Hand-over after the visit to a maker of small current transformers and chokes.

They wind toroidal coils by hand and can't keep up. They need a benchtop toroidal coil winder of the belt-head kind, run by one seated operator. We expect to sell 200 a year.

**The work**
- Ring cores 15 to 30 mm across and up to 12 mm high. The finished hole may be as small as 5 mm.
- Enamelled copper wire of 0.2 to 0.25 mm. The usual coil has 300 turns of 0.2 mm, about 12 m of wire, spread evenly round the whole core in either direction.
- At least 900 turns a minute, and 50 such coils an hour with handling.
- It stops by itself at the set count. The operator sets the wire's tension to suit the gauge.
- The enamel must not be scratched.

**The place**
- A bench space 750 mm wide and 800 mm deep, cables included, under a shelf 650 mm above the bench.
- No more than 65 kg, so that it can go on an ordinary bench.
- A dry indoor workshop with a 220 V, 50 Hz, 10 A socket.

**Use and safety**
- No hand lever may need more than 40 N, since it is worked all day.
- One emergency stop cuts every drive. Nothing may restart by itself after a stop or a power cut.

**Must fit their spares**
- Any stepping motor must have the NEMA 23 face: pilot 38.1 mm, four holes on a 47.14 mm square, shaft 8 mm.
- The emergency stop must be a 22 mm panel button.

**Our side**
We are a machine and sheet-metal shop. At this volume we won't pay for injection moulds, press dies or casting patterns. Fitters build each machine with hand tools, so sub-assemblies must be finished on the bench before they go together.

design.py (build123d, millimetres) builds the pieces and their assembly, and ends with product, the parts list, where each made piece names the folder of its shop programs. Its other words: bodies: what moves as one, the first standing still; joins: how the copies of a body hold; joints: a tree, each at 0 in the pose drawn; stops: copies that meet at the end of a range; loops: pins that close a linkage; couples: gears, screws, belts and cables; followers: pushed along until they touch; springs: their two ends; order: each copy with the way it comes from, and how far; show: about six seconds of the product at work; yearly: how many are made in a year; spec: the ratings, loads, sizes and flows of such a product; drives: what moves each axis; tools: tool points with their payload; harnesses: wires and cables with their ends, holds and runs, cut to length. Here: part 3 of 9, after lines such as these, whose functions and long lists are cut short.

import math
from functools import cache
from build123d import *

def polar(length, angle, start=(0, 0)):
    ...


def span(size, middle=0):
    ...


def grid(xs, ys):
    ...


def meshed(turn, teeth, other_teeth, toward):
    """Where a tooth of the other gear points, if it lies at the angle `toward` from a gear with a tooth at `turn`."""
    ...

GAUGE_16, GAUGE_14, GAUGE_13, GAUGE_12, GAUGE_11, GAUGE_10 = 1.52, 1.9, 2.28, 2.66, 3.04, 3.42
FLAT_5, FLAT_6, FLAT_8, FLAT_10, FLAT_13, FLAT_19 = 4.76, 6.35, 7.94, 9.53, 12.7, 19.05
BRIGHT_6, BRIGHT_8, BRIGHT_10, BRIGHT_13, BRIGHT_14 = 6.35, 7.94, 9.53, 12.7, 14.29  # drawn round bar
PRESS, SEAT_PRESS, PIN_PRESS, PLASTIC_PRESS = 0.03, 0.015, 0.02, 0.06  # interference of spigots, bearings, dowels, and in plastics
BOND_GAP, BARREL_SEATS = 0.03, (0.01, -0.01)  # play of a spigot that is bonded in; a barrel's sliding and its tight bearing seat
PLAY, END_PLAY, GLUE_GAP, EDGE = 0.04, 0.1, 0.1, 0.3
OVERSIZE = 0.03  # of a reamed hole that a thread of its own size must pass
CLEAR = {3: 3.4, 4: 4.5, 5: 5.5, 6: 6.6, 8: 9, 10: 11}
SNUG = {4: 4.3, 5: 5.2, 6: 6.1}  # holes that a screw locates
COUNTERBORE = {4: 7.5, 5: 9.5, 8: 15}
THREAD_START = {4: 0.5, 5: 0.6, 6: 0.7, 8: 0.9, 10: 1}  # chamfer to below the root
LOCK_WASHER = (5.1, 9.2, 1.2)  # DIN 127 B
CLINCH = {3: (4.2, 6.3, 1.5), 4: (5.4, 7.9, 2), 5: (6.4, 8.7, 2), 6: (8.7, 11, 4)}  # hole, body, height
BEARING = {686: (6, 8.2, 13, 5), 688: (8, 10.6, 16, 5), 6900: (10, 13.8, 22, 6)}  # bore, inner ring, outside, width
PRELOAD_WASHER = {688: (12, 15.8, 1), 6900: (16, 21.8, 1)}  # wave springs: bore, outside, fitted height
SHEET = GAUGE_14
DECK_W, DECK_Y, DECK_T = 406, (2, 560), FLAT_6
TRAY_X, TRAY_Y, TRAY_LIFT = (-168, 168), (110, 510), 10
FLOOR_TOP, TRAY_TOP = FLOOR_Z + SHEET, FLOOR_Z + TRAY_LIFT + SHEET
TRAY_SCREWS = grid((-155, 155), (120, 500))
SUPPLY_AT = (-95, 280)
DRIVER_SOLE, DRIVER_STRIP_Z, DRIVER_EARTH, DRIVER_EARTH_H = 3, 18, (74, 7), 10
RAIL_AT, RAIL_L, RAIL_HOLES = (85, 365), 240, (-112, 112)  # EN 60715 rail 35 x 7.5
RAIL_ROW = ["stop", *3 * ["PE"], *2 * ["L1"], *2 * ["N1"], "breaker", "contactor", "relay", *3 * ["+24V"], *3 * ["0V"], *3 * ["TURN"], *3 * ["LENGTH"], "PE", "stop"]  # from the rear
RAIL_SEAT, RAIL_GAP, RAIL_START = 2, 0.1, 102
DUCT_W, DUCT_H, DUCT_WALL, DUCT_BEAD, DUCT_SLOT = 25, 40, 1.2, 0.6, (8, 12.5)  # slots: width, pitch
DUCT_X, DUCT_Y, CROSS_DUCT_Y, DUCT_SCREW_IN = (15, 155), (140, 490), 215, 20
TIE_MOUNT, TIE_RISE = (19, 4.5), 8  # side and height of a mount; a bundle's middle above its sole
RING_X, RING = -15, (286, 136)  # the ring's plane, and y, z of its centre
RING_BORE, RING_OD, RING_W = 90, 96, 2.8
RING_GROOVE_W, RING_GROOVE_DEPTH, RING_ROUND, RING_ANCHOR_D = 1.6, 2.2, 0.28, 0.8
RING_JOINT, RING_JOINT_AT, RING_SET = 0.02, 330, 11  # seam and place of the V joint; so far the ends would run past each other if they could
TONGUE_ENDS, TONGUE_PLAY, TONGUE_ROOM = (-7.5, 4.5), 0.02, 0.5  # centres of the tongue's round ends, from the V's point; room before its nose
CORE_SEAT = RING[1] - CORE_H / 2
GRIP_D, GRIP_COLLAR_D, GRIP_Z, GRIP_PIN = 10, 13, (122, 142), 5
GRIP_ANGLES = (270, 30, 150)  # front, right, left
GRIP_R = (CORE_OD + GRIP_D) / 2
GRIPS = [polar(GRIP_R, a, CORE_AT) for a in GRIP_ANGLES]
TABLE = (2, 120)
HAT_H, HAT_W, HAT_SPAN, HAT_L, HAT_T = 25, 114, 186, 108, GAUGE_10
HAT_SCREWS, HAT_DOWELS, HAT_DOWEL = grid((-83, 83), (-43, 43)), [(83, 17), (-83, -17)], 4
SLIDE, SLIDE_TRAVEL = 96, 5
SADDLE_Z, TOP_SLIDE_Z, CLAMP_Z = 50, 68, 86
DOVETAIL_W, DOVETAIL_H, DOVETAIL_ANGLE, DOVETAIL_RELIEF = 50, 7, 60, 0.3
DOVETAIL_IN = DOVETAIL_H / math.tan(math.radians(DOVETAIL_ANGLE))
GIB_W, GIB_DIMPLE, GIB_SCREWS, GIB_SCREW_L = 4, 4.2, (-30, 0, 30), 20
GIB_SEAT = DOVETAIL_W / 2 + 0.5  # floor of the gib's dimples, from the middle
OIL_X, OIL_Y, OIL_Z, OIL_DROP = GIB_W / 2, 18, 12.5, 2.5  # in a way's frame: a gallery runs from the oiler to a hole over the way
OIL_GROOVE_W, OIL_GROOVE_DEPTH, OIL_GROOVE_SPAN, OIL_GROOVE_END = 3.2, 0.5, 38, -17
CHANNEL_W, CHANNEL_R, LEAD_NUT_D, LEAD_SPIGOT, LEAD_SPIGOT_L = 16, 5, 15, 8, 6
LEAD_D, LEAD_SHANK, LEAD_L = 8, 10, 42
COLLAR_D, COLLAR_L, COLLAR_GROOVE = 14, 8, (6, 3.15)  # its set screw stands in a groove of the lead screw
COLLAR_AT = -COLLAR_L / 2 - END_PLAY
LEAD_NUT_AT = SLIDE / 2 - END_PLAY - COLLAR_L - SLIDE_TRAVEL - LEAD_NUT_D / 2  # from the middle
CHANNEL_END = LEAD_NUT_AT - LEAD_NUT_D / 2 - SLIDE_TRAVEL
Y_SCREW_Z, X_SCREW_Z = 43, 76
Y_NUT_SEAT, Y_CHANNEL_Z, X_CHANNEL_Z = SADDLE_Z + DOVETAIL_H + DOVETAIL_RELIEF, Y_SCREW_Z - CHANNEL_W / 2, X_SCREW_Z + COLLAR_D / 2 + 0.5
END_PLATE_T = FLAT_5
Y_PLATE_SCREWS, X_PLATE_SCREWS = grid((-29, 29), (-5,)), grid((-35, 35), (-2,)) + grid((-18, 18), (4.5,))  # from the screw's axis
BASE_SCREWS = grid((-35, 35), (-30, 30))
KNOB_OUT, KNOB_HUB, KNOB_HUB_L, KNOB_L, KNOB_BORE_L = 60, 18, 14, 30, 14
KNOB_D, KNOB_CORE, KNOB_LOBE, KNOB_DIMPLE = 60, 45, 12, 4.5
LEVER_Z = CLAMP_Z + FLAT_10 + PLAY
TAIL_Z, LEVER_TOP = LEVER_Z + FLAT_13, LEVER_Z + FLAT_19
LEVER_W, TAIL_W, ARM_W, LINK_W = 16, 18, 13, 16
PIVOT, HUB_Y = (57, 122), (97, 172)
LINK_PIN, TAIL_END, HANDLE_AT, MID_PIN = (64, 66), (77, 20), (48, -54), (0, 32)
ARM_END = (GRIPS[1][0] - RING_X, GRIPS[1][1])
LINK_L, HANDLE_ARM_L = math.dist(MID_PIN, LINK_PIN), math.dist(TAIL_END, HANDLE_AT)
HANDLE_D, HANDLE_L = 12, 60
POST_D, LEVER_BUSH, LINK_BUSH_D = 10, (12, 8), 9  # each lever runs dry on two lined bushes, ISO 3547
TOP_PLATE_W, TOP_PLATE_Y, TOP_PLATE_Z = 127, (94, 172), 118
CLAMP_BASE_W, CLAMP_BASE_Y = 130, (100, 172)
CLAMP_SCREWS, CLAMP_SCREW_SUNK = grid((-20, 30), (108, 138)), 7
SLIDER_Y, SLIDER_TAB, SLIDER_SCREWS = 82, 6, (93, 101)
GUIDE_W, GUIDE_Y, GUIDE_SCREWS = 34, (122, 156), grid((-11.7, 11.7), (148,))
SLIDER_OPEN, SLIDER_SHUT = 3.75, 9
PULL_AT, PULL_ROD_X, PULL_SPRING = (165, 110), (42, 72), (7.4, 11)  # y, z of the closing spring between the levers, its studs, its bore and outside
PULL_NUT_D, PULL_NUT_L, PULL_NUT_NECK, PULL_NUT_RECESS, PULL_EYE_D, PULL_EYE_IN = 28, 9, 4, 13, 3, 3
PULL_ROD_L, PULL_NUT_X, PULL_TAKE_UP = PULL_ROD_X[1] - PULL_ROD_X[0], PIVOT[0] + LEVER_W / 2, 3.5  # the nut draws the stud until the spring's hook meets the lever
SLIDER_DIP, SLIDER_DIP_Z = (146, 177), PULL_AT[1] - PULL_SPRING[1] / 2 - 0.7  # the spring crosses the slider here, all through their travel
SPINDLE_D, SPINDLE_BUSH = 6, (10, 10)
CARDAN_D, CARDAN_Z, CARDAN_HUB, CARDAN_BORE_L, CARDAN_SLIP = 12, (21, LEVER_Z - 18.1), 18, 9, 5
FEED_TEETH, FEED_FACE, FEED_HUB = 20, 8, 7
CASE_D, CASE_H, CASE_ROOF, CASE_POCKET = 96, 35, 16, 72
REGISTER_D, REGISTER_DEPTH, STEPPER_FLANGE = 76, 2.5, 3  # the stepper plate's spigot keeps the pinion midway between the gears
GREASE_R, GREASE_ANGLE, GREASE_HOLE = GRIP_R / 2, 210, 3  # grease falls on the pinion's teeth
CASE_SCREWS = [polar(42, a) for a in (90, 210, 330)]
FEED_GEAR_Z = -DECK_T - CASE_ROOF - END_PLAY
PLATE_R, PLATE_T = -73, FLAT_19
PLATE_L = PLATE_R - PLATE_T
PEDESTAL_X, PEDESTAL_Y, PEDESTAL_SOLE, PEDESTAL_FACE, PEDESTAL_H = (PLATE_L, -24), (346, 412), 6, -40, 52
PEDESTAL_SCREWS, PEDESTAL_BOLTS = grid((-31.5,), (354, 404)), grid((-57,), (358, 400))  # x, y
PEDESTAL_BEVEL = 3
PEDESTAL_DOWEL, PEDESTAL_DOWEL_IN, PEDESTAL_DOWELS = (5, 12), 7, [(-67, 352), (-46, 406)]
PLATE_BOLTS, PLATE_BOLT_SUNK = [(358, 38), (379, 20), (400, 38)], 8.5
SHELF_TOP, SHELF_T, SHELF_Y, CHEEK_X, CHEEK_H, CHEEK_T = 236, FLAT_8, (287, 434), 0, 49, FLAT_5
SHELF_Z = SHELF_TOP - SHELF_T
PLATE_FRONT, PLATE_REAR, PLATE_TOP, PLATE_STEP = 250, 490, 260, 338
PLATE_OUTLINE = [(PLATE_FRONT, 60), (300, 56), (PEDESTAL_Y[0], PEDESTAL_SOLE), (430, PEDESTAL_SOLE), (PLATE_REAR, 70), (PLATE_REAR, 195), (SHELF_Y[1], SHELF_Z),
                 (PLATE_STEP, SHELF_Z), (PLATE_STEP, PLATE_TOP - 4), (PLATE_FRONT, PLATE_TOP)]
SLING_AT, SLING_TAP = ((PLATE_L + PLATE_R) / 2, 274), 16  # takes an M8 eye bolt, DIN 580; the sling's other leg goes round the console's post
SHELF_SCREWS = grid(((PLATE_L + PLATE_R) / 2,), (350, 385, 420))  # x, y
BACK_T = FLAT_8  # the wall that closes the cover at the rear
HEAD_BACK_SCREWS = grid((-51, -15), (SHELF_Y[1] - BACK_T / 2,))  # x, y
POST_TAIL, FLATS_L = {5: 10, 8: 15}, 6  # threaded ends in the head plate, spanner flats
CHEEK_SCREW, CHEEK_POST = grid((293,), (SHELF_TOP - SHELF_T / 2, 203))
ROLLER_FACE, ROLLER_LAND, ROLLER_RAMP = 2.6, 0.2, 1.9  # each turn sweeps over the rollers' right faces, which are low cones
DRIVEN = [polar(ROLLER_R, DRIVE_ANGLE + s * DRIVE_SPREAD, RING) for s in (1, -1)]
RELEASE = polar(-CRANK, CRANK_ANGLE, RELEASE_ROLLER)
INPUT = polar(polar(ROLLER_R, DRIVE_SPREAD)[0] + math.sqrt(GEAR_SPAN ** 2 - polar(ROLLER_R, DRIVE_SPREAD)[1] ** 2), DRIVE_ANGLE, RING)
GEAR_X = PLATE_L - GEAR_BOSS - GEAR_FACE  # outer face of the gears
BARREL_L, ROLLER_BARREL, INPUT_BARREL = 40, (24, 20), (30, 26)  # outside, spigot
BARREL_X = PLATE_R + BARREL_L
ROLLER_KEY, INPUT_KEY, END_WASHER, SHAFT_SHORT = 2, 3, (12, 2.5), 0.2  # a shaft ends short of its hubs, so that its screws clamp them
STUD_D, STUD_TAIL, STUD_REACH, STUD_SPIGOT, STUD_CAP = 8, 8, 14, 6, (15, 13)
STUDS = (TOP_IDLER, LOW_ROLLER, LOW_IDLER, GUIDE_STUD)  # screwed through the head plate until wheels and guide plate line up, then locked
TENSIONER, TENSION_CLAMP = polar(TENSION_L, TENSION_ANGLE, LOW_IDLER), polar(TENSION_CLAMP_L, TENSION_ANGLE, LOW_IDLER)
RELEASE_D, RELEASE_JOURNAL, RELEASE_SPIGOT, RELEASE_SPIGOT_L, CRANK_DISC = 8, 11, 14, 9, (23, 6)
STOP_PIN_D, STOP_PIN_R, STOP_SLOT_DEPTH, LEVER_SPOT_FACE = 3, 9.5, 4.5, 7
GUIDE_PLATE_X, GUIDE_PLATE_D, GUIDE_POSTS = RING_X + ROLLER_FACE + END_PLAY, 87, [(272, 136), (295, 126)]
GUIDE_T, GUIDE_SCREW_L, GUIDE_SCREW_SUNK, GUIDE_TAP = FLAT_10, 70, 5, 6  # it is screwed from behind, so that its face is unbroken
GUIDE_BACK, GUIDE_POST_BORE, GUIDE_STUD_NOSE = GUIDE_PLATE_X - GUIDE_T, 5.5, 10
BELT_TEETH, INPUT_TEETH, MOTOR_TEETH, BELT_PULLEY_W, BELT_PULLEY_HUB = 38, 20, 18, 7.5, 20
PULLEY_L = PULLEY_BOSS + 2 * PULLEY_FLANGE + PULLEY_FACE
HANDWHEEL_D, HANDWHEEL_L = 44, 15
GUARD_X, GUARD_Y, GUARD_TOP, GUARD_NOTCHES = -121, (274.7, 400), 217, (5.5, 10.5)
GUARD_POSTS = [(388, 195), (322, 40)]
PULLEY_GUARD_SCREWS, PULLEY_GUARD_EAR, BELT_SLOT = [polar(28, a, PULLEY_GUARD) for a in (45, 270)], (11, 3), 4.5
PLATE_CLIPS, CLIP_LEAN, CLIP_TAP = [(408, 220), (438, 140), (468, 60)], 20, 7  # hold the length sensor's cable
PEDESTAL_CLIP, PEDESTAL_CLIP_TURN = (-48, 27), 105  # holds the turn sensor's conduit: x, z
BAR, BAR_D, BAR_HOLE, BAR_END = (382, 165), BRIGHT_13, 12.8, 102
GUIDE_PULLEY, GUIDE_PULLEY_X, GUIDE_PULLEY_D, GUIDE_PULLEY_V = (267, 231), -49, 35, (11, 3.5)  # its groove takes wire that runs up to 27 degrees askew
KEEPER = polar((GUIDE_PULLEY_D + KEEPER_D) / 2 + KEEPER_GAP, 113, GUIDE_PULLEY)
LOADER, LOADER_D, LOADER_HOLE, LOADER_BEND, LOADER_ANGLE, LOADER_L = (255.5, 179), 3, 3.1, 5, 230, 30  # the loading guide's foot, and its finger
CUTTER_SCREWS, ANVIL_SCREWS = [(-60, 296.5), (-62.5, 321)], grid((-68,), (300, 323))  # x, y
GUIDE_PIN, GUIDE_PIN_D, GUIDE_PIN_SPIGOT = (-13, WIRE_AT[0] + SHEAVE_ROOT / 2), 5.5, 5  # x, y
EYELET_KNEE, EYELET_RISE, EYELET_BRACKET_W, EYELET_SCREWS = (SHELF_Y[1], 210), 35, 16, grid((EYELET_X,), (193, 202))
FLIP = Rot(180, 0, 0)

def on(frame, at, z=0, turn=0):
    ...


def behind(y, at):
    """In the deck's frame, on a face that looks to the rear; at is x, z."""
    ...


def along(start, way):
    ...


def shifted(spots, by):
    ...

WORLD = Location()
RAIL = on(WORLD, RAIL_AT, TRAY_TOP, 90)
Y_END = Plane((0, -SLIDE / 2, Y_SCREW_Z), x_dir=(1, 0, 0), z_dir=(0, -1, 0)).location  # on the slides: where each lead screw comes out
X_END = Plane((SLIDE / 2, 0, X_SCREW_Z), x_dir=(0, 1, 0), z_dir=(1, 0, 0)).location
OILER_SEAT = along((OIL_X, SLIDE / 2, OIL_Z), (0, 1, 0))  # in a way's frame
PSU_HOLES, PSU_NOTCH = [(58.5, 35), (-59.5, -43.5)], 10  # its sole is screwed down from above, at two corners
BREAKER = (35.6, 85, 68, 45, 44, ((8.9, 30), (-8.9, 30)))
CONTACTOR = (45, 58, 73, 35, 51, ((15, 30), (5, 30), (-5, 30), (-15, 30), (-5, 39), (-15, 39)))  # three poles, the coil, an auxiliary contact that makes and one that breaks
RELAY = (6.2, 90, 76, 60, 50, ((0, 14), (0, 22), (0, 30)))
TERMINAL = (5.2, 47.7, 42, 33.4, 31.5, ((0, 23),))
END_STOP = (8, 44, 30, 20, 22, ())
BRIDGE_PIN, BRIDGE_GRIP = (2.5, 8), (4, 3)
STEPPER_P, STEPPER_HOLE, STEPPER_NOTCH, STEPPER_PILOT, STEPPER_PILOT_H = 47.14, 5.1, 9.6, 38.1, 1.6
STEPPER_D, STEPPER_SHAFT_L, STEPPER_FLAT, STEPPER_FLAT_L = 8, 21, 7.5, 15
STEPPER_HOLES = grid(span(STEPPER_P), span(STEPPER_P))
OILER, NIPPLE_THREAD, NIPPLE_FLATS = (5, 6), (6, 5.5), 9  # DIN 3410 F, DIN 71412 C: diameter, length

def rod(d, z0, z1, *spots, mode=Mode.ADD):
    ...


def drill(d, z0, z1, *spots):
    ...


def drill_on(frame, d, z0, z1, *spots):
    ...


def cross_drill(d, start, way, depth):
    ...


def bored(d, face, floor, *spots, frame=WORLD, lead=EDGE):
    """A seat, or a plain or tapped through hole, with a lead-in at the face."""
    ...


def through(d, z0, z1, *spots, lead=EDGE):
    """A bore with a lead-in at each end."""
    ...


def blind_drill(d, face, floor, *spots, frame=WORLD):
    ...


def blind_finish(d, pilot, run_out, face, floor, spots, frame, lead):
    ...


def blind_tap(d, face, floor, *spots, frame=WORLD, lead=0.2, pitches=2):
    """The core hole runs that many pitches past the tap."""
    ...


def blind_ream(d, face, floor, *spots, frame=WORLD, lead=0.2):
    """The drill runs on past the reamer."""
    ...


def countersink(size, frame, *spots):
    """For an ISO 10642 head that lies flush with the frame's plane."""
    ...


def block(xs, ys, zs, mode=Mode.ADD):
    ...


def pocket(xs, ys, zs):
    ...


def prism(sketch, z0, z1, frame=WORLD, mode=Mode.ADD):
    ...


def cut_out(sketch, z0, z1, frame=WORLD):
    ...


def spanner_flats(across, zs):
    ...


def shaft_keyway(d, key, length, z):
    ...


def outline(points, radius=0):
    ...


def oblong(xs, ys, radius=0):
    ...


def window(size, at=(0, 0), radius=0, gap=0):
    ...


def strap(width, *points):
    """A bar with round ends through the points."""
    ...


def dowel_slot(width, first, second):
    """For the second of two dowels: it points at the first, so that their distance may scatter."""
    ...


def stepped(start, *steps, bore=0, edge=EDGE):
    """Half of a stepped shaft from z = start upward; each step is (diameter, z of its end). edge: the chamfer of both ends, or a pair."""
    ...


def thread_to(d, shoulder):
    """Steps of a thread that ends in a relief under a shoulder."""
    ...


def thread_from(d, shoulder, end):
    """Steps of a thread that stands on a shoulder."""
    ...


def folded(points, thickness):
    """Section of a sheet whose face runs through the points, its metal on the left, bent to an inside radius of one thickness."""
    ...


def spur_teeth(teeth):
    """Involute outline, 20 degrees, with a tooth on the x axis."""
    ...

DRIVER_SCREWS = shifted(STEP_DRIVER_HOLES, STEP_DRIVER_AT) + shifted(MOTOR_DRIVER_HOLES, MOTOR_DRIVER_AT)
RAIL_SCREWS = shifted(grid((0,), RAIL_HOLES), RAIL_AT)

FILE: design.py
RAIL_WIDTHS = [{"stop": END_STOP, "breaker": BREAKER, "contactor": CONTACTOR, "relay": RELAY}.get(name, TERMINAL)[0] + RAIL_GAP for name in RAIL_ROW]
DUCT_L, CROSS_DUCT_L = DUCT_Y[1] - DUCT_Y[0], DUCT_X[1] - DUCT_X[0] - DUCT_W - 5
DUCTS, CROSS_DUCT = [on(WORLD, (x, sum(DUCT_Y) / 2), TRAY_TOP, 90) for x in DUCT_X], on(WORLD, (RAIL_AT[0], CROSS_DUCT_Y), TRAY_TOP)
DUCT_SCREWS = grid(DUCT_X, span(DUCT_L - 2 * DUCT_SCREW_IN, sum(DUCT_Y) / 2)) + grid(span(CROSS_DUCT_L - 2 * DUCT_SCREW_IN, RAIL_AT[0]), (CROSS_DUCT_Y,))


def on_rail(*names):
    """The places of these devices, or of the terminals of these nets, from the rear."""
    return [on(RAIL, (RAIL_START - sum(RAIL_WIDTHS[:k]) - RAIL_WIDTHS[k] / 2, 0), RAIL_SEAT) for k, name in enumerate(RAIL_ROW) if name in names]


@cache
def make_electrics_plate():
    with BuildPart() as plate:
        prism(oblong(TRAY_X, TRAY_Y, 4), -SHEET, 0)
        drill(CLEAR[4], -SHEET, 0, *TRAY_SCREWS)
        drill(CLINCH[3][0], -SHEET, 0, *shifted(PSU_HOLES, SUPPLY_AT))
        drill(CLINCH[4][0], -SHEET, 0, *DRIVER_SCREWS, *RAIL_SCREWS, *DUCT_SCREWS)
    return plate.part


def make_driver(size, holes, earth=None):
    """A motor driver on its heat sink."""
    length, width, height = size
    with BuildPart() as driver:
        extrude(window(size, radius=2), DRIVER_SOLE)
        block(span(length - 26), (12 - width / 2, width / 2), (DRIVER_SOLE, height))
        if earth:
            rod(11, DRIVER_SOLE, DRIVER_EARTH_H, earth)
            drill(5, 1, DRIVER_EARTH_H, earth)
        drill(CLEAR[4], 0, DRIVER_SOLE, *holes)
    return driver.part


def make_driver_header(size):
    """The row of sockets on a driver's front."""
    length, width, _ = size
    with BuildPart() as header:
        block(span(length - 36), (2 - width / 2, 12 - width / 2), span(12, DRIVER_STRIP_Z))
    return header.part


@cache
def make_duct(length):
    """Slotted wiring duct along x, with a bead for its cover."""
    width, pitch = DUCT_SLOT
    with BuildPart() as duct:
        block(span(length), span(DUCT_W), (0, DUCT_H))
        block(span(length), span(DUCT_W + 2 * DUCT_BEAD), (DUCT_H - 2, DUCT_H))
        pocket(span(length), span(DUCT_W - 2 * DUCT_WALL), (DUCT_WALL, DUCT_H))
        with GridLocations(pitch, 0, int(length / pitch) - 1, 1):
            pocket(span(width), span(2 * DUCT_W), (6, DUCT_H - 5))
        drill(CLEAR[4], 0, DUCT_WALL, *grid(span(length - 2 * DUCT_SCREW_IN), (0,)))
    return duct.part


@cache
def make_duct_cover(length):
    with BuildPart() as cover:
        block(span(length), span(DUCT_W + 2 * DUCT_BEAD + 2 * DUCT_WALL), (DUCT_H - 4, DUCT_H + DUCT_WALL))
        pocket(span(length), span(DUCT_W + 0.1), (DUCT_H - 4, DUCT_H))
        pocket(span(length), span(DUCT_W + 2 * DUCT_BEAD + 0.1), (DUCT_H - 2.05, DUCT_H))
    return cover.part


@cache
def make_tie_mount():
    """The bundle lies along x; the tie passes under the bridge."""
    side, height = TIE_MOUNT
    with BuildPart() as mount:
        extrude(window((side, side), radius=2), 1.5)
        block(span(9), span(7), (1.5, height))
        pocket(span(4.5), span(7), (1.5, height - 1.2))
    return mount.part


TERMINAL_TOP, TERMINAL_PITCH = TERMINAL[2] + 5.5, TERMINAL[0] + RAIL_GAP


@cache
def make_bridge_comb(ways):
    """Drawn on the origin of its rearmost terminal."""
    pins = [(-k * TERMINAL_PITCH, 0) for k in range(ways)]
    with BuildPart() as comb:
        prism(strap(BRIDGE_PIN[0], pins[0], pins[-1]), TERMINAL_TOP, TERMINAL_TOP + BRIDGE_GRIP[1] / 2)
        rod(BRIDGE_PIN[0], TERMINAL_TOP - BRIDGE_PIN[1], TERMINAL_TOP, *pins)
    return comb.part


@cache
def make_terminal_bridge(ways):
    """The grip that is moulded over the comb."""
    width, height = BRIDGE_GRIP
    with BuildPart() as grip:
        block((TERMINAL_PITCH * (1 - ways) - width / 2, width / 2), span(width), (TERMINAL_TOP, TERMINAL_TOP + height))
        add(make_bridge_comb(ways), mode=Mode.SUBTRACT)
    return grip.part


@cache
def make_lock_washer():
    """Drawn pressed flat."""
    bore, outside, thickness = LOCK_WASHER
    with BuildPart() as washer:
        revolve(stepped(0, (outside, thickness), bore=bore, edge=0), Axis.Z)
        pocket((0, outside), span(0.6), (0, thickness))
    return washer.part


@cache
def make_din_rail():
    half = [(13.5, 0), (13.5, 6.5), (17.5, 6.5), (17.5, 7.5), (12.5, 7.5), (12.5, 1)]  # EN 60715, 35 x 7.5
    with BuildPart() as rail:
        prism(outline([*half, *[(-y, z) for y, z in half[::-1]]]), *span(RAIL_L), Plane.YZ.location)
        drill(CLEAR[4], 0, 1, *grid(RAIL_HOLES, (0,)))
    return rail.part


# ================================================================ cross slide
DOVETAIL_FOOT, DOVETAIL_LEAN = DOVETAIL_W / 2 - DOVETAIL_IN, DOVETAIL_IN / DOVETAIL_H
GROOVE_MOUTH = (-DOVETAIL_FOOT - PLAY / 2, DOVETAIL_FOOT + GIB_W + PLAY / 2)
GROOVE_CORNERS = [x + math.copysign(DOVETAIL_LEAN * (DOVETAIL_H + DOVETAIL_RELIEF), x) for x in GROOVE_MOUTH]


def dovetail(z):
    """Section of a way that stands on z."""
    return outline([(-DOVETAIL_FOOT, z), (DOVETAIL_FOOT, z), (DOVETAIL_W / 2, z + DOVETAIL_H), (-DOVETAIL_W / 2, z + DOVETAIL_H)])


def dovetail_groove(z):
    """Section of the groove that runs on it, with room for the gib on its right."""
    return outline([*[(x, z) for x in GROOVE_MOUTH], *[(x, z + DOVETAIL_H + DOVETAIL_RELIEF) for x in GROOVE_CORNERS[::-1]]])


def gib_screw_holes(frame):
    for y in GIB_SCREWS:
        drill_on(frame * along((SLIDE / 2, y, DOVETAIL_H / 2 + DOVETAIL_RELIEF), (-1, 0, 0)), 4, 0, (SLIDE - DOVETAIL_W) / 2)


def oil_ways(frame):
    """Oil runs from the oiler into a groove over the way, and along this to both flanks and to the lead screw."""
    roof, bore = DOVETAIL_H + DOVETAIL_RELIEF, OILER[0] - PIN_PRESS
    seat, gallery = OILER[1] + 0.5, SLIDE / 2 - OIL_Y + 2
    blind_finish(bore, round(bore - 0.2, 1), gallery - seat, 0, -seat, (), frame * OILER_SEAT, 0.2)
    drill_on(frame, OIL_DROP, roof, OIL_Z, (OIL_X, OIL_Y))
    across, lengthwise = grid(span(OIL_GROOVE_SPAN, OIL_X), (OIL_Y,)), grid((OIL_X,), (OIL_Y, OIL_GROOVE_END))
    cut_out(strap(OIL_GROOVE_W, *across) + strap(OIL_GROOVE_W, *lengthwise), roof, roof + OIL_GROOVE_DEPTH, frame)


HAT_HALF = [(HAT_W / 2 - HAT_T, HAT_H - HAT_T), (HAT_W / 2 - HAT_T, 0), (HAT_SPAN / 2, 0)]
HAT_PLAN = [*[(-x, z) for x, z in HAT_HALF[::-1]], *HAT_HALF]


@cache
def make_table_foot():
    with BuildPart() as foot:
        prism(folded(HAT_PLAN, HAT_T), *span(HAT_L), Plane.XZ.location)
        prism(window((HAT_SPAN, HAT_L), radius=6), 0, HAT_H, mode=Mode.INTERSECT)
        drill(CLEAR[6], 0, HAT_H, *HAT_SCREWS, *BASE_SCREWS)
        drill(HAT_DOWEL, 0, HAT_T, HAT_DOWELS[0])
        cut_out(dowel_slot(HAT_DOWEL + END_PLAY, *HAT_DOWELS), 0, HAT_T)
    return foot.part


@cache
def make_slide_base():
    with BuildPart() as base:
        prism(window((SLIDE, SLIDE), radius=1), HAT_H, SADDLE_Z)
        prism(dovetail(SADDLE_Z), *span(SLIDE), Plane.XZ.location)
        cut_out(oblong(span(CHANNEL_W), (-SLIDE, -CHANNEL_END), CHANNEL_R), Y_CHANNEL_Z, TOP_SLIDE_Z)
        blind_drill(CLEAR[LEAD_D], 0, -LEAD_L - 3, frame=Y_END)
        blind_tap(5, 0, -9, *Y_PLATE_SCREWS, frame=Y_END)
        blind_tap(6, HAT_H, HAT_H + 10.5, *BASE_SCREWS)
    return base.part


@cache
def make_saddle():
    with BuildPart() as saddle:
        prism(window((SLIDE, SLIDE), radius=1), SADDLE_Z, TOP_SLIDE_Z)
        cut_out(dovetail_groove(SADDLE_Z), *span(SLIDE), Plane.XZ.location)
        prism(dovetail(TOP_SLIDE_Z), -SLIDE / 2, SLIDE / 2 - SLIDE_TRAVEL - 1, Plane.YZ.location)
        cut_out(oblong((SLIDE / 2 - LEAD_L - SLIDE_TRAVEL - 3, SLIDE), span(CHANNEL_W), CHANNEL_R), TOP_SLIDE_Z, CLAMP_Z)
        gib_screw_holes(Pos(0, 0, SADDLE_Z))
        oil_ways(Pos(0, 0, SADDLE_Z))
        blind_ream(LEAD_SPIGOT, Y_NUT_SEAT, Y_NUT_SEAT + LEAD_SPIGOT_L + 0.5, (0, -LEAD_NUT_AT))
        blind_ream(LEAD_SPIGOT, TOP_SLIDE_Z, TOP_SLIDE_Z - LEAD_SPIGOT_L - 0.5, (LEAD_NUT_AT, 0))
    return saddle.part


@cache
def make_top_slide():
    screws = shifted(CLAMP_SCREWS, (RING_X - TABLE[0], -TABLE[1]))
    with BuildPart() as slide:
        prism(window((SLIDE, SLIDE), radius=1), TOP_SLIDE_Z, CLAMP_Z)
        cut_out(dovetail_groove(TOP_SLIDE_Z), *span(SLIDE), Plane.YZ.location)
        cut_out(oblong((CHANNEL_END, SLIDE), span(CHANNEL_W), CHANNEL_R), TOP_SLIDE_Z, X_CHANNEL_Z)
        gib_screw_holes(Location((0, 0, TOP_SLIDE_Z), (0, 0, 90)))
        oil_ways(Location((0, 0, TOP_SLIDE_Z), (0, 0, 90)))
        cut_out(strap(CLEAR[LEAD_D], (SLIDE / 2 - LEAD_L, 0), (SLIDE, 0)), TOP_SLIDE_Z, X_SCREW_Z + CLEAR[LEAD_D] / 2)
        blind_tap(4, 0, -8.5, *X_PLATE_SCREWS, frame=X_END)
        drill(CLEAR[5], TOP_SLIDE_Z, CLAMP_Z, *screws)
        drill(COUNTERBORE[5], TOP_SLIDE_Z, CLAMP_Z - 5, *screws)
    return slide.part


@cache
def make_gib():
    lean, foot = DOVETAIL_LEAN, DOVETAIL_FOOT + PLAY / 2
    low, high = DOVETAIL_RELIEF, DOVETAIL_H + DOVETAIL_RELIEF
    with BuildPart() as gib:
        prism(outline([(foot + lean * low, low), (foot + lean * low + GIB_W, low), (foot + lean * high + GIB_W, high), (foot + lean * high, high)]),
              *span(SLIDE - 1), Plane.XZ.location)
        for y in GIB_SCREWS:
            cross_drill(GIB_DIMPLE, (GIB_SEAT, y, DOVETAIL_H / 2 + DOVETAIL_RELIEF), (1, 0, 0), GIB_W)
    return gib.part


@cache
def lead_nut(reach):
    """The seat lies on z = 0 with the spigot under it, and the screw runs along x at z = reach."""
    with BuildPart() as nut:
        revolve(stepped(-LEAD_SPIGOT_L, (LEAD_SPIGOT + PRESS, 0), (LEAD_NUT_D, reach + COLLAR_D / 2)), Axis.Z)
        cross_drill(LEAD_D, (-LEAD_NUT_D / 2, 0, reach), (1, 0, 0), LEAD_NUT_D)
    return nut.part


def make_y_lead_nut():
    return lead_nut(Y_NUT_SEAT - Y_SCREW_Z)


def make_x_lead_nut():
    return lead_nut(X_SCREW_Z - TOP_SLIDE_Z)


@cache
def make_y_end_plate():
    low = HAT_H + 1 - Y_SCREW_Z
    with BuildPart() as plate:
        extrude(oblong(span(SLIDE), (low, SADDLE_Z - DOVETAIL_RELIEF - Y_SCREW_Z), 1), END_PLATE_T)
        block(span(20), (low, low + 6), (END_PLATE_T, END_PLATE_T + 12))
        bored(LEAD_D + OVERSIZE, END_PLATE_T, 0, lead=0.2)
        drill(CLEAR[5], 0, END_PLATE_T, *Y_PLATE_SCREWS)
        drill(5, 0, END_PLATE_T, (10, -4))  # oil hole
    return plate.part


@cache
def make_x_end_plate():
    with BuildPart() as plate:
        extrude(oblong(span(SLIDE - 10), (TOP_SLIDE_Z + DOVETAIL_RELIEF - X_SCREW_Z, CLAMP_Z - DOVETAIL_RELIEF - X_SCREW_Z), 1), END_PLATE_T)
        bored(LEAD_D + OVERSIZE, END_PLATE_T, 0, lead=0.2)
        drill(CLEAR[4], 0, END_PLATE_T, *X_PLATE_SCREWS)
    return plate.part


@cache
def make_lead_screw():
    with BuildPart() as screw:
        revolve(stepped(-LEAD_L, *zip((LEAD_D, COLLAR_GROOVE[0]), span(COLLAR_GROOVE[1], COLLAR_AT)), (LEAD_D, END_PLATE_T),
                        (LEAD_SHANK, KNOB_OUT), (LEAD_D - PLAY, KNOB_OUT + KNOB_BORE_L - 1), edge=(THREAD_START[LEAD_D], EDGE)), Axis.Z)
        pocket(span(LEAD_D), (LEAD_D / 2 - 0.5, LEAD_D), (KNOB_OUT + 2, KNOB_OUT + KNOB_BORE_L))
    return screw.part


@cache
def make_thrust_collar():
    with BuildPart() as collar:
        revolve(stepped(0, (COLLAR_D, COLLAR_L), bore=LEAD_D + OVERSIZE), Axis.Z)
        cross_drill(3, (0, 0, COLLAR_L / 2), (0, 1, 0), COLLAR_D)
    return collar.part


@cache
def make_lobed_knob():
    lobes = [polar((KNOB_D - KNOB_LOBE) / 2, a) for a in range(10, 360, 60)]
    with BuildPart() as knob:
        with BuildSketch(Plane.XY.offset(KNOB_HUB_L)) as grip:
            Circle(KNOB_CORE / 2)
            with Locations(*lobes):
                Circle(KNOB_LOBE / 2)
            fillet(grip.vertices(), 2.5)
        extrude(amount=KNOB_L - KNOB_HUB_L)
        fillet(knob.edges().filter_by(Plane.XY), 1.2)
        rod(KNOB_HUB, 0, KNOB_HUB_L)
        drill(KNOB_DIMPLE, KNOB_L - 1, KNOB_L, *lobes)
        drill(LEAD_D, 0, KNOB_BORE_L)
        cross_drill(4, (0, 0, KNOB_HUB_L / 2), (0, 1, 0), KNOB_HUB)
    return knob.part


# ================================================================ core clamp
PIVOTS = grid((PIVOT[0], -PIVOT[0]), (PIVOT[1],))
CLAMP_TOP = CLAMP_Z + FLAT_10


@cache
def make_clamp_base():
    with BuildPart() as base:
        extrude(oblong(span(CLAMP_BASE_W), CLAMP_BASE_Y, 2), FLAT_10)
        drill(5, 0, FLAT_10, *CLAMP_SCREWS)
        drill(CLEAR[5], 0, FLAT_10, *PIVOTS, *GUIDE_SCREWS)
        drill(COUNTERBORE[5], 0, CLAMP_SCREW_SUNK, *PIVOTS, *GUIDE_SCREWS)
    return base.part


@cache
def make_top_plate():
    with BuildPart() as plate:
        extrude(oblong(span(TOP_PLATE_W), TOP_PLATE_Y, 2), FLAT_10)
        chamfer(plate.edges().group_by(Axis.Z)[-1], 0.8)
        blind_tap(5, 0, 6.3, *PIVOTS, *GUIDE_SCREWS, pitches=1.6)
    return plate.part


@cache
def make_pivot_post():
    with BuildPart() as post:
        revolve(stepped(0, (POST_D - PLAY, LEVER_TOP + END_PLAY - CLAMP_TOP), (LEVER_BUSH[0] + 1.5, TOP_PLATE_Z - CLAMP_TOP), bore=SNUG[5]), Axis.Z)
    return post.part


def clamp_lever(stud_hole):
    """The tail carries link and handle, the deep middle the pivot and a stud for the spring, the arm a core roller."""
    neck, elbow = (PIVOT[0], HUB_Y[0] + LEVER_W / 2), (PIVOT[0], HUB_Y[1])
    with BuildPart() as lever:
        prism(strap(LEVER_W, neck, elbow), 0, FLAT_19)
        prism(strap(TAIL_W, TAIL_END, LINK_PIN), FLAT_13, FLAT_19)
        prism(strap(LEVER_W, LINK_PIN, neck), FLAT_13, FLAT_19)
        prism(strap(ARM_W, elbow, ARM_END), 0, FLAT_13)
        through(LEVER_BUSH[0] - PIN_PRESS, 0, FLAT_19, PIVOT, lead=0.2)
        drill(SNUG[6], FLAT_13, FLAT_19, LINK_PIN, TAIL_END)
        bored(SPINDLE_BUSH[0] - PIN_PRESS, FLAT_13, 0, ARM_END)
        cross_drill(stud_hole, (PIVOT[0] - LEVER_W, PULL_AT[0], PULL_AT[1] - LEVER_Z), (1, 0, 0), 2 * LEVER_W)
    return lever.part


@cache
def make_right_lever():
    return clamp_lever(SNUG[5])


@cache
def make_left_lever():
    """Its stud is screwed in."""
    with BuildPart() as lever:
        add(clamp_lever(5))
        mirror(about=Plane.YZ, mode=Mode.REPLACE)
    return lever.part


@cache
def make_side_link():
    """Half lapped at the middle pin: the left one is the right one turned over."""
    with BuildPart() as link:
        prism(strap(LINK_W, (0, 0), (LINK_L, 0)), *span(FLAT_6))
        pocket((-LINK_W, LINK_W - 4), span(2 * LINK_W), (-PLAY / 2, FLAT_6))
        drill(LINK_BUSH_D, *span(FLAT_6), (0, 0), (LINK_L, 0))
    return link.part


@cache
def make_link_bush():
    with BuildPart() as bush:
        revolve(stepped(0, (LINK_BUSH_D - PLAY, FLAT_6 + 2 * END_PLAY), bore=SNUG[6]), Axis.Z)
    return bush.part


@cache
def make_middle_link():
    with BuildPart() as link:
        extrude(strap(LINK_W, MID_PIN, (0, SLIDER_SCREWS[1])), FLAT_6)
        drill(SNUG[6], 0, FLAT_6, MID_PIN)
        drill(CLEAR[3], 0, FLAT_6, *grid((0,), SLIDER_SCREWS))
        countersink(3, Pos(0, 0, FLAT_6), *grid((0,), SLIDER_SCREWS))
    return link.part


SLIDER_PIN = (0, CLAMP_BASE_Y[1] + SLIDER_OPEN + STOP_PIN_D / 2)


@cache
def make_slider():
    """Carries the front roller; the tab at its front end takes the stop screw."""
    end = (0, GRIPS[0][1])
    with BuildPart() as slider:
        block(span(FLAT_13), (SLIDER_Y, end[1]), (0, FLAT_13))
        rod(FLAT_13, 0, FLAT_13, end)
        block(span(FLAT_13), (SLIDER_Y, SLIDER_Y + SLIDER_TAB), (-9, 0))
        cross_drill(4, (0, SLIDER_Y, -4.5), (0, 1, 0), SLIDER_TAB)
        blind_tap(3, FLAT_13, FLAT_13 - 7, *grid((0,), SLIDER_SCREWS))
        pocket(span(FLAT_13), SLIDER_DIP, (SLIDER_DIP_Z - LEVER_Z, FLAT_13))
        blind_ream(STOP_PIN_D - PIN_PRESS, 0, 6.5, SLIDER_PIN)
        bored(SPINDLE_BUSH[0] - PIN_PRESS, FLAT_13, 0, end)
    return slider.part


@cache
def make_slider_guide():
    with BuildPart() as guide:
        extrude(oblong(span(GUIDE_W), GUIDE_Y, 1), TOP_PLATE_Z - CLAMP_TOP)
        pocket(span(FLAT_13 + 2 * PLAY), GUIDE_Y, (0, FLAT_13 + 2 * PLAY))
        drill(CLEAR[5], 0, TOP_PLATE_Z - CLAMP_TOP, *GUIDE_SCREWS)
    return guide.part


@cache
def make_handle_arm():
    with BuildPart() as arm:
        extrude(strap(TAIL_W, (0, 0), (HANDLE_ARM_L, 0)), FLAT_8)
        drill(6, 0, FLAT_8, (0, 0), (HANDLE_ARM_L, 0))
    return arm.part


@cache
def make_clamp_handle():
    with BuildPart() as handle:
        revolve(stepped(-HANDLE_L - 5, (7, -HANDLE_L), (HANDLE_D + 2, 1.5 - HANDLE_L), (HANDLE_D, 0), *thread_from(6, 0, FLAT_8), edge=THREAD_START[6]), Axis.Z)
        spanner_flats(5.5, (-HANDLE_L - 5, -HANDLE_L))
    return handle.part


@cache
def make_tension_stud():
    with BuildPart() as stud:
        revolve(stepped(0, (5, PULL_ROD_L), edge=(EDGE, THREAD_START[5])), Axis.Z)
        cross_drill(PULL_EYE_D, (0, -5, PULL_EYE_IN), (0, 1, 0), 10)  # for the spring's hook
    return stud.part


@cache
def make_knurled_nut():
    with BuildPart() as nut:
        revolve(stepped(0, (12, PULL_NUT_NECK), (PULL_NUT_D, PULL_NUT_L), bore=5, edge=0.6), Axis.Z)
        drill(PULL_NUT_RECESS, PULL_NUT_L - 2, PULL_NUT_L)
    return nut.part


@cache
def make_roller_spindle():
    with BuildPart() as spindle:
        revolve(stepped(-CARDAN_BORE_L, (SPINDLE_D - PLAY, FLAT_13), (BRIGHT_8, GRIP_Z[0] - LEVER_Z), (GRIP_PIN, GRIP_Z[1] - LEVER_Z)), Axis.Z)
        pocket(span(SPINDLE_D), (SPINDLE_D / 2 - 0.5, SPINDLE_D), (-CARDAN_BORE_L, -1.5))
    return spindle.part


@cache
def make_core_roller():
    with BuildPart() as roller:
        revolve(stepped(0, (GRIP_COLLAR_D, CORE_SEAT - GRIP_Z[0]), (GRIP_D, GRIP_Z[1] - GRIP_Z[0]), bore=GRIP_PIN + GLUE_GAP, edge=0.6), Axis.Z)
    return roller.part

# ================================================================ core drive
FEED_SHAFTS = [polar(GRIP_R, a) for a in GRIP_ANGLES]
FEED_TURNS = [a + 90 + (meshed(0, FEED_TEETH, FEED_TEETH, a) - a - 90) % (360 / FEED_TEETH) for a in GRIP_ANGLES]  # in mesh, the set screws toward the middle


@cache
def make_gear_case():
    with BuildPart() as case:
        revolve(stepped(0, (CASE_D, CASE_H), edge=0.5), Axis.Z)
        drill(CASE_POCKET, 0, CASE_H - CASE_ROOF)
        bored(REGISTER_D, 0, REGISTER_DEPTH)
        bored(SPINDLE_BUSH[0] - PIN_PRESS, CASE_H, 0, *FEED_SHAFTS)
        drill(CLEAR[5], 0, CASE_H, *CASE_SCREWS)
        drill(GREASE_HOLE, CASE_H - CASE_ROOF, CASE_H, polar(GREASE_R, GREASE_ANGLE))
    return case.part


@cache
def make_stepper_plate():
    with BuildPart() as plate:
        revolve(stepped(0, (CASE_D, STEPPER_FLANGE), (REGISTER_D - PLAY, FLAT_5), edge=0), Axis.Z)
        drill(STEPPER_PILOT + 0.1, 0, FLAT_5)  # NEMA 23
        drill(4, 0, FLAT_5, *STEPPER_HOLES)
        drill(CLEAR[5], 0, FLAT_5, *CASE_SCREWS)
    return plate.part


def feed_wheel(bore):
    with BuildPart() as gear:
        prism(spur_teeth(FEED_TEETH), -FEED_FACE, 0)
        rod(16, -FEED_FACE - FEED_HUB, -FEED_FACE)
        through(bore, -FEED_FACE - FEED_HUB, 0)
        cross_drill(3, (0, 0, -FEED_FACE - FEED_HUB / 2), (0, 1, 0), 8)
    return gear.part


@cache
def make_feed_gear():
    return feed_wheel(SPINDLE_D)


@cache
def make_stepper_pinion():
    return feed_wheel(STEPPER_D)


@cache
def make_feed_shaft():
    low, seat = FEED_GEAR_Z - FEED_FACE - FEED_HUB, CARDAN_Z[0] - CARDAN_HUB
    with BuildPart() as shaft:
        revolve(stepped(low, (SPINDLE_D - PLAY, -DECK_T), (BRIGHT_10, seat), (SPINDLE_D - PLAY, seat + CARDAN_BORE_L - 0.5)), Axis.Z)
        for zs in ((low, low + FEED_HUB), (seat + 1.5, seat + CARDAN_BORE_L)):
            pocket(span(SPINDLE_D), (SPINDLE_D / 2 - 0.5, SPINDLE_D), zs)
    return shaft.part


def fork(frame):
    """Two ears about the frame's origin, their pin along its x, their root toward its -z."""
    with BuildPart() as ears:
        rod(CARDAN_D, -7, 2.6)
        prism(strap(5.2, (0, 0), (0, -10)), *span(CARDAN_D + 1), Plane.YZ.location, Mode.INTERSECT)
        pocket(span(6.1), span(CARDAN_D), (-7, 3))
        cross_drill(3, (-CARDAN_D, 0, 0), (1, 0, 0), 2 * CARDAN_D)
    return frame * ears.part


@cache
def make_cardan_hub():
    with BuildPart() as hub:
        rod(CARDAN_D, -CARDAN_HUB, -7)
        add(fork(WORLD))
        drill(SPINDLE_D, -CARDAN_HUB, CARDAN_BORE_L - CARDAN_HUB)
        cross_drill(3, (0, 0, CARDAN_BORE_L / 2 - CARDAN_HUB), (0, 1, 0), CARDAN_D)
    return hub.part


@cache
def make_cardan_cross():
    with BuildPart() as cross:
        Box(6, 6, 5)
        for turn in ((90, 0, 0), (0, 90, 0)):
            Cylinder((3 - PLAY) / 2, CARDAN_D - 0.5, rotation=turn)
    return cross.part


@cache
def make_cardan_sleeve():
    with BuildPart() as sleeve:
        rod(CARDAN_D, 7, CARDAN_Z[1] - CARDAN_Z[0] - 13)
        add(fork(Rot(0, 0, 90) * FLIP))
        cut_out(window((CARDAN_SLIP, CARDAN_SLIP), gap=PLAY), 10, CARDAN_Z[1])
    return sleeve.part


@cache
def make_cardan_slip_shaft():
    with BuildPart() as shaft:
        rod(CARDAN_D, -11, -7)
        add(fork(Rot(0, 0, 90)))
        prism(window((CARDAN_SLIP, CARDAN_SLIP)), CARDAN_Z[0] - CARDAN_Z[1] + 14, -11)
    return shaft.part


# ================================================================ winding head
# Pieces of the head have their z to the right; flat ones are drawn in the deck's y and z.
ON_HEAD = Plane.YZ.location.inverse()  # the deck's frame, as those pieces see it


@cache
def make_head_plate():
    with BuildPart() as plate:
        prism(outline(PLATE_OUTLINE, 4), PLATE_L, PLATE_R)
        bored(ROLLER_BARREL[1], PLATE_R, PLATE_L, *DRIVEN, lead=0.5)
        bored(INPUT_BARREL[1], PLATE_R, PLATE_L, INPUT, lead=0.5)
        through(RELEASE_SPIGOT, PLATE_L, PLATE_R, RELEASE, lead=0.5)
        for d, spots in ((CLEAR[8], PLATE_BOLTS), (CLEAR[5], [KEEPER]), (STUD_D, [*STUDS, BAR, GUIDE_PULLEY, TENSION_CLAMP]), (5, [CHEEK_POST]),
                         (SNUG[4], GUIDE_POSTS), (LOADER_HOLE, [LOADER])):
            bored(d, PLATE_R, PLATE_L, *spots)
        through(5, PLATE_L, PLATE_R, *GUARD_POSTS)
        drill(COUNTERBORE[8], PLATE_L, PLATE_L + PLATE_BOLT_SUNK, *PLATE_BOLTS)
        drill(COUNTERBORE[4], PLATE_L, PLATE_L + GUIDE_SCREW_SUNK, *GUIDE_POSTS)
        blind_tap(4, PLATE_L, PLATE_L + CLIP_TAP, *PLATE_CLIPS)
        blind_tap(4, PLATE_R, PLATE_R - CLIP_TAP, *PULLEY_GUARD_SCREWS)
        blind_tap(5, SHELF_Z, SHELF_Z - 10, *SHELF_SCREWS, frame=ON_HEAD)
        blind_tap(8, PLATE_TOP, PLATE_TOP - SLING_TAP, SLING_AT, frame=ON_HEAD, lead=0)
        cross_drill(3, (PLATE_FRONT, LOADER[1], PLATE_R - PLATE_T / 2), (1, 0, 0), LOADER[0] - PLATE_FRONT)
    return plate.part


@cache
def make_pedestal():
    with BuildPart() as pedestal:
        extrude(oblong(PEDESTAL_X, PEDESTAL_Y, 1), PEDESTAL_SOLE)
        block((PLATE_R, PEDESTAL_FACE), PEDESTAL_Y, (PEDESTAL_SOLE, PEDESTAL_H))
        chamfer(pedestal.edges().group_by(Axis.Z)[-1].sort_by(Axis.X)[-1], PEDESTAL_BEVEL)
        drill(CLEAR[6], 0, PEDESTAL_SOLE, *PEDESTAL_SCREWS)
        blind_tap(8, 0, 17, *PEDESTAL_BOLTS)
        blind_ream(PEDESTAL_DOWEL[0], 0, PEDESTAL_DOWEL_IN, PEDESTAL_DOWELS[0])
        cut_out(dowel_slot(PEDESTAL_DOWEL[0] + PLAY, *PEDESTAL_DOWELS), 0, PEDESTAL_DOWEL_IN)
        blind_tap(8, PLATE_R, PLATE_R + 17, *PLATE_BOLTS, frame=Plane.YZ.location)
        blind_tap(4, 0, -CLIP_TAP, frame=behind(PEDESTAL_Y[1], PEDESTAL_CLIP))
    return pedestal.part


@cache
def make_head_shelf():
    edge = CHEEK_X - CHEEK_T
    with BuildPart() as shelf:
        prism(outline([(PLATE_R + 0.5, SHELF_Y[0]), (edge, SHELF_Y[0]), (edge, SHELF_Y[1]), (PLATE_L, SHELF_Y[1]), (PLATE_L, PLATE_STEP + 4.5), (PLATE_R + 0.5, PLATE_STEP + 4.5)]),
              SHELF_Z, SHELF_TOP)
        fillet(shelf.edges().filter_by(Axis.Z).sort_by_distance((PLATE_R, PLATE_STEP, SHELF_Z))[0], 3.5)
        drill(CLEAR[5], SHELF_Z, SHELF_TOP, *SHELF_SCREWS, FEED_POST)
        countersink(5, Pos(0, 0, SHELF_TOP), *SHELF_SCREWS)
        drill(CLEAR[4], SHELF_Z, SHELF_TOP, *CUTTER_SCREWS)
        drill(CLEAR[3], SHELF_Z, SHELF_TOP, *HEAD_BACK_SCREWS)
        countersink(3, Pos(0, 0, SHELF_TOP), *HEAD_BACK_SCREWS)
        bored(GUIDE_PIN_SPIGOT, SHELF_TOP, SHELF_Z, GUIDE_PIN)
        blind_tap(3, edge, edge - 8.5, CHEEK_SCREW, frame=Plane.YZ.location)
    return shelf.part


@cache
def make_head_back():
    """Drawn in the deck's x and z."""
    with BuildPart() as back:
        prism(oblong((PLATE_R + 0.5, CHEEK_X - CHEEK_T - 0.2), (SHELF_TOP - CHEEK_H, SHELF_Z)), *span(BACK_T))
        blind_tap(3, -SHELF_Z, 9.5 - SHELF_Z, *[(x, 0) for x, _ in HEAD_BACK_SCREWS], frame=Plane.XZ.location)
        bored(3, -BACK_T / 2, BACK_T / 2, *EYELET_SCREWS)
    return back.part


@cache
def make_head_cheek():
    with BuildPart() as cheek:
        prism(oblong(SHELF_Y, (SHELF_TOP - CHEEK_H, SHELF_TOP)), -CHEEK_T, 0)
        fillet(cheek.edges().filter_by(Axis.Z).sort_by_distance((SHELF_Y[0], 0, 0))[0], 8)
        drill(CLEAR[3], -CHEEK_T, 0, CHEEK_SCREW, CHEEK_POST)
        countersink(3, WORLD, CHEEK_SCREW, CHEEK_POST)
    return cheek.part


def pillar(tapped, flats, *steps):
    """A post with an M5 stud under z = 0, and spanner flats at its tapped end."""
    length = steps[-1][1]
    with BuildPart() as post:
        revolve(stepped(-POST_TAIL[5], *thread_to(5, 0), *steps, edge=(THREAD_START[5], EDGE)), Axis.Z)
        blind_tap(tapped, length, length - 8.5)
        spanner_flats(flats, (length - FLATS_L, length))
    return post.part


@cache
def make_cheek_post():
    return pillar(3, 7, (BRIGHT_8, CHEEK_X - CHEEK_T - PLATE_R))


@cache
def make_guide_post():
    """A spacer; the guide plate's screw runs through it."""
    with BuildPart() as post:
        revolve(stepped(0, (12, 18), (BRIGHT_14, 32), (9, GUIDE_BACK - PLATE_R), bore=GUIDE_POST_BORE), Axis.Z)
    return post.part


@cache
def make_guide_stud():
    """Screwed up against the guide plate's back, it steadies the corner that the wire meets."""
    with BuildPart() as steady:
        revolve(stepped(PLATE_L - STUD_TAIL, (STUD_D, GUIDE_BACK - GUIDE_STUD_NOSE), (STUD_SPIGOT, GUIDE_BACK), edge=(THREAD_START[STUD_D], EDGE)), Axis.Z)
    return steady.part


@cache
def make_guard_post():
    return pillar(4, 8, (BRIGHT_10, PLATE_L - GUARD_X - GAUGE_16))


RING_SEAM = Rot(0, 0, RING_JOINT_AT)  # x points at the joint
RING_FLOOR = RING_SEAM * Plane.YZ.offset(RING_BORE / 2).location  # on the bore at the joint: x along the ring, z outward


def ring_seam(width):
    """The V at which the ring's ends meet; its point looks the way that the ring runs."""
    middle, arm = (RING_BORE + RING_OD) / 4, (RING_OD - RING_BORE) / 2
    line = [(middle - arm, -arm), (middle, 0), (middle + arm, -arm)]
    return [*shifted(line, (0, -width / math.sqrt(2))), *shifted(line[::-1], (0, width / math.sqrt(2)))]


def tongue_shape(room=0, play=0):
    """As wide as the groove."""
    return strap(RING_GROOVE_W - play, (TONGUE_ENDS[0], 0), (TONGUE_ENDS[1] + room, 0))


def ring_section():
    floor = RING_OD - 2 * RING_GROOVE_DEPTH
    with BuildSketch() as shape:
        add(oblong((RING_BORE / 2, RING_OD / 2), span(RING_W)))
        add(oblong((floor / 2, RING_OD), span(RING_GROOVE_W)), mode=Mode.SUBTRACT)
        bore, _, lips = shape.vertices().group_by(Axis.X)
        fillet(bore + lips, RING_ROUND)
    return Plane.XZ * shape.sketch


@cache
def make_shuttle_ring():
    """Sprung ring with a U groove for the stored wire, and round lips that the wire slides over. Its ends butt in a V, which keeps them level.
    It is set like a piston ring, but inward: its own spring, 0.9 N/mm, presses the ends together with 10 N, and shuts them again after a snag."""
    with BuildPart() as ring:
        revolve(ring_section(), Axis.Z)
        cut_out(outline(ring_seam(RING_JOINT)), *span(2 * RING_W), RING_SEAM)
        cut_out(tongue_shape(TONGUE_ROOM), -1.5, 1.5, RING_FLOOR)
        drill(RING_ANCHOR_D, 0, RING_W, polar(RING_OD / 2 - 1.3, RING_JOINT_AT - 20))  # anchors the wire
    return ring.part


@cache
def make_shuttle_tongue():
    """A length of the groove's floor, drawn about the ring's axis. It is soldered into the ring's pointed end, slides between the walls of the other, and keeps them in one plane."""
    with BuildPart() as tongue:
        revolve(stepped(-RING_W / 2, (RING_OD - 2 * RING_GROOVE_DEPTH, RING_W / 2), bore=RING_BORE, edge=0), Axis.Z)
        prism(tongue_shape(play=TONGUE_PLAY), 0, RING_OD / 2, Plane.YZ.location, Mode.INTERSECT)
    return tongue.part


def barrel(size, bearing):
    """Bonded into the head plate up to its shoulder, so that no press fit closes its seats. The bearing at the free end locates the shaft;
    the one at the gears slides, and a wave washer behind it draws the first against its shoulder."""
    (outside, spigot), (_, _, seat, width), (sliding, tight) = size, BEARING[bearing], BARREL_SEATS
    with BuildPart() as housing:
        revolve(stepped(-PLATE_T, (spigot - BOND_GAP, 0), (outside, BARREL_L), bore=seat - 2, edge=0.5), Axis.Z)
        bored(seat + sliding, -PLATE_T, width + PRELOAD_WASHER[bearing][2] - PLATE_T)
        bored(seat + tight, BARREL_L, BARREL_L - width)
    return housing.part


@cache
def make_roller_barrel():
    return barrel(ROLLER_BARREL, 688)


@cache
def make_input_barrel():
    return barrel(INPUT_BARREL, 6900)


ROLLER_SEAT = RING_X + ROLLER_FACE - END_WASHER[1] - END_PLAY  # floor of the recess under a roller's end screw
BELT_PULLEY_END = RING_X + BELT_PULLEY_W / 2
INPUT_END = GEAR_X - PULLEY_L - HANDWHEEL_L
ROLLER_KEYS, INPUT_KEYS = ((8, GEAR_X + 5), (8, RING_X - 6)), ((32, PLATE_L - 17.5), (16, RING_X - 8))  # length, x


def head_shaft(bearing, middle, ends, key, keys):
    """Its shoulders lie between the two bearings of a barrel."""
    (bore, _, _, width), left, far = BEARING[bearing], ends[0] + SHAFT_SHORT, ends[1] - SHAFT_SHORT
    with BuildPart() as shaft:
        revolve(stepped(left, (bore, PLATE_L + width), (middle, BARREL_X - width), (bore, far)), Axis.Z)
        blind_tap(3, left, left + 8.5)
        blind_tap(3, far, far - 8.5)
        for length, x in keys:
            shaft_keyway(bore, key, length, x)
    return shaft.part


@cache
def make_roller_shaft():
    return head_shaft(688, BRIGHT_10, (GEAR_X, ROLLER_SEAT), ROLLER_KEY, ROLLER_KEYS)


@cache
def make_input_shaft():
    return head_shaft(6900, BRIGHT_13, (INPUT_END, BELT_PULLEY_END), INPUT_KEY, INPUT_KEYS)


@cache
def make_end_washer():
    with BuildPart() as washer:
        revolve(stepped(0, END_WASHER, bore=CLEAR[3], edge=0), Axis.Z)
        chamfer(washer.edges().group_by(Axis.Z)[-1].sort_by(SortBy.RADIUS)[-1], EDGE)
        countersink(3, Pos(0, 0, END_WASHER[1]), (0, 0))
    return washer.part
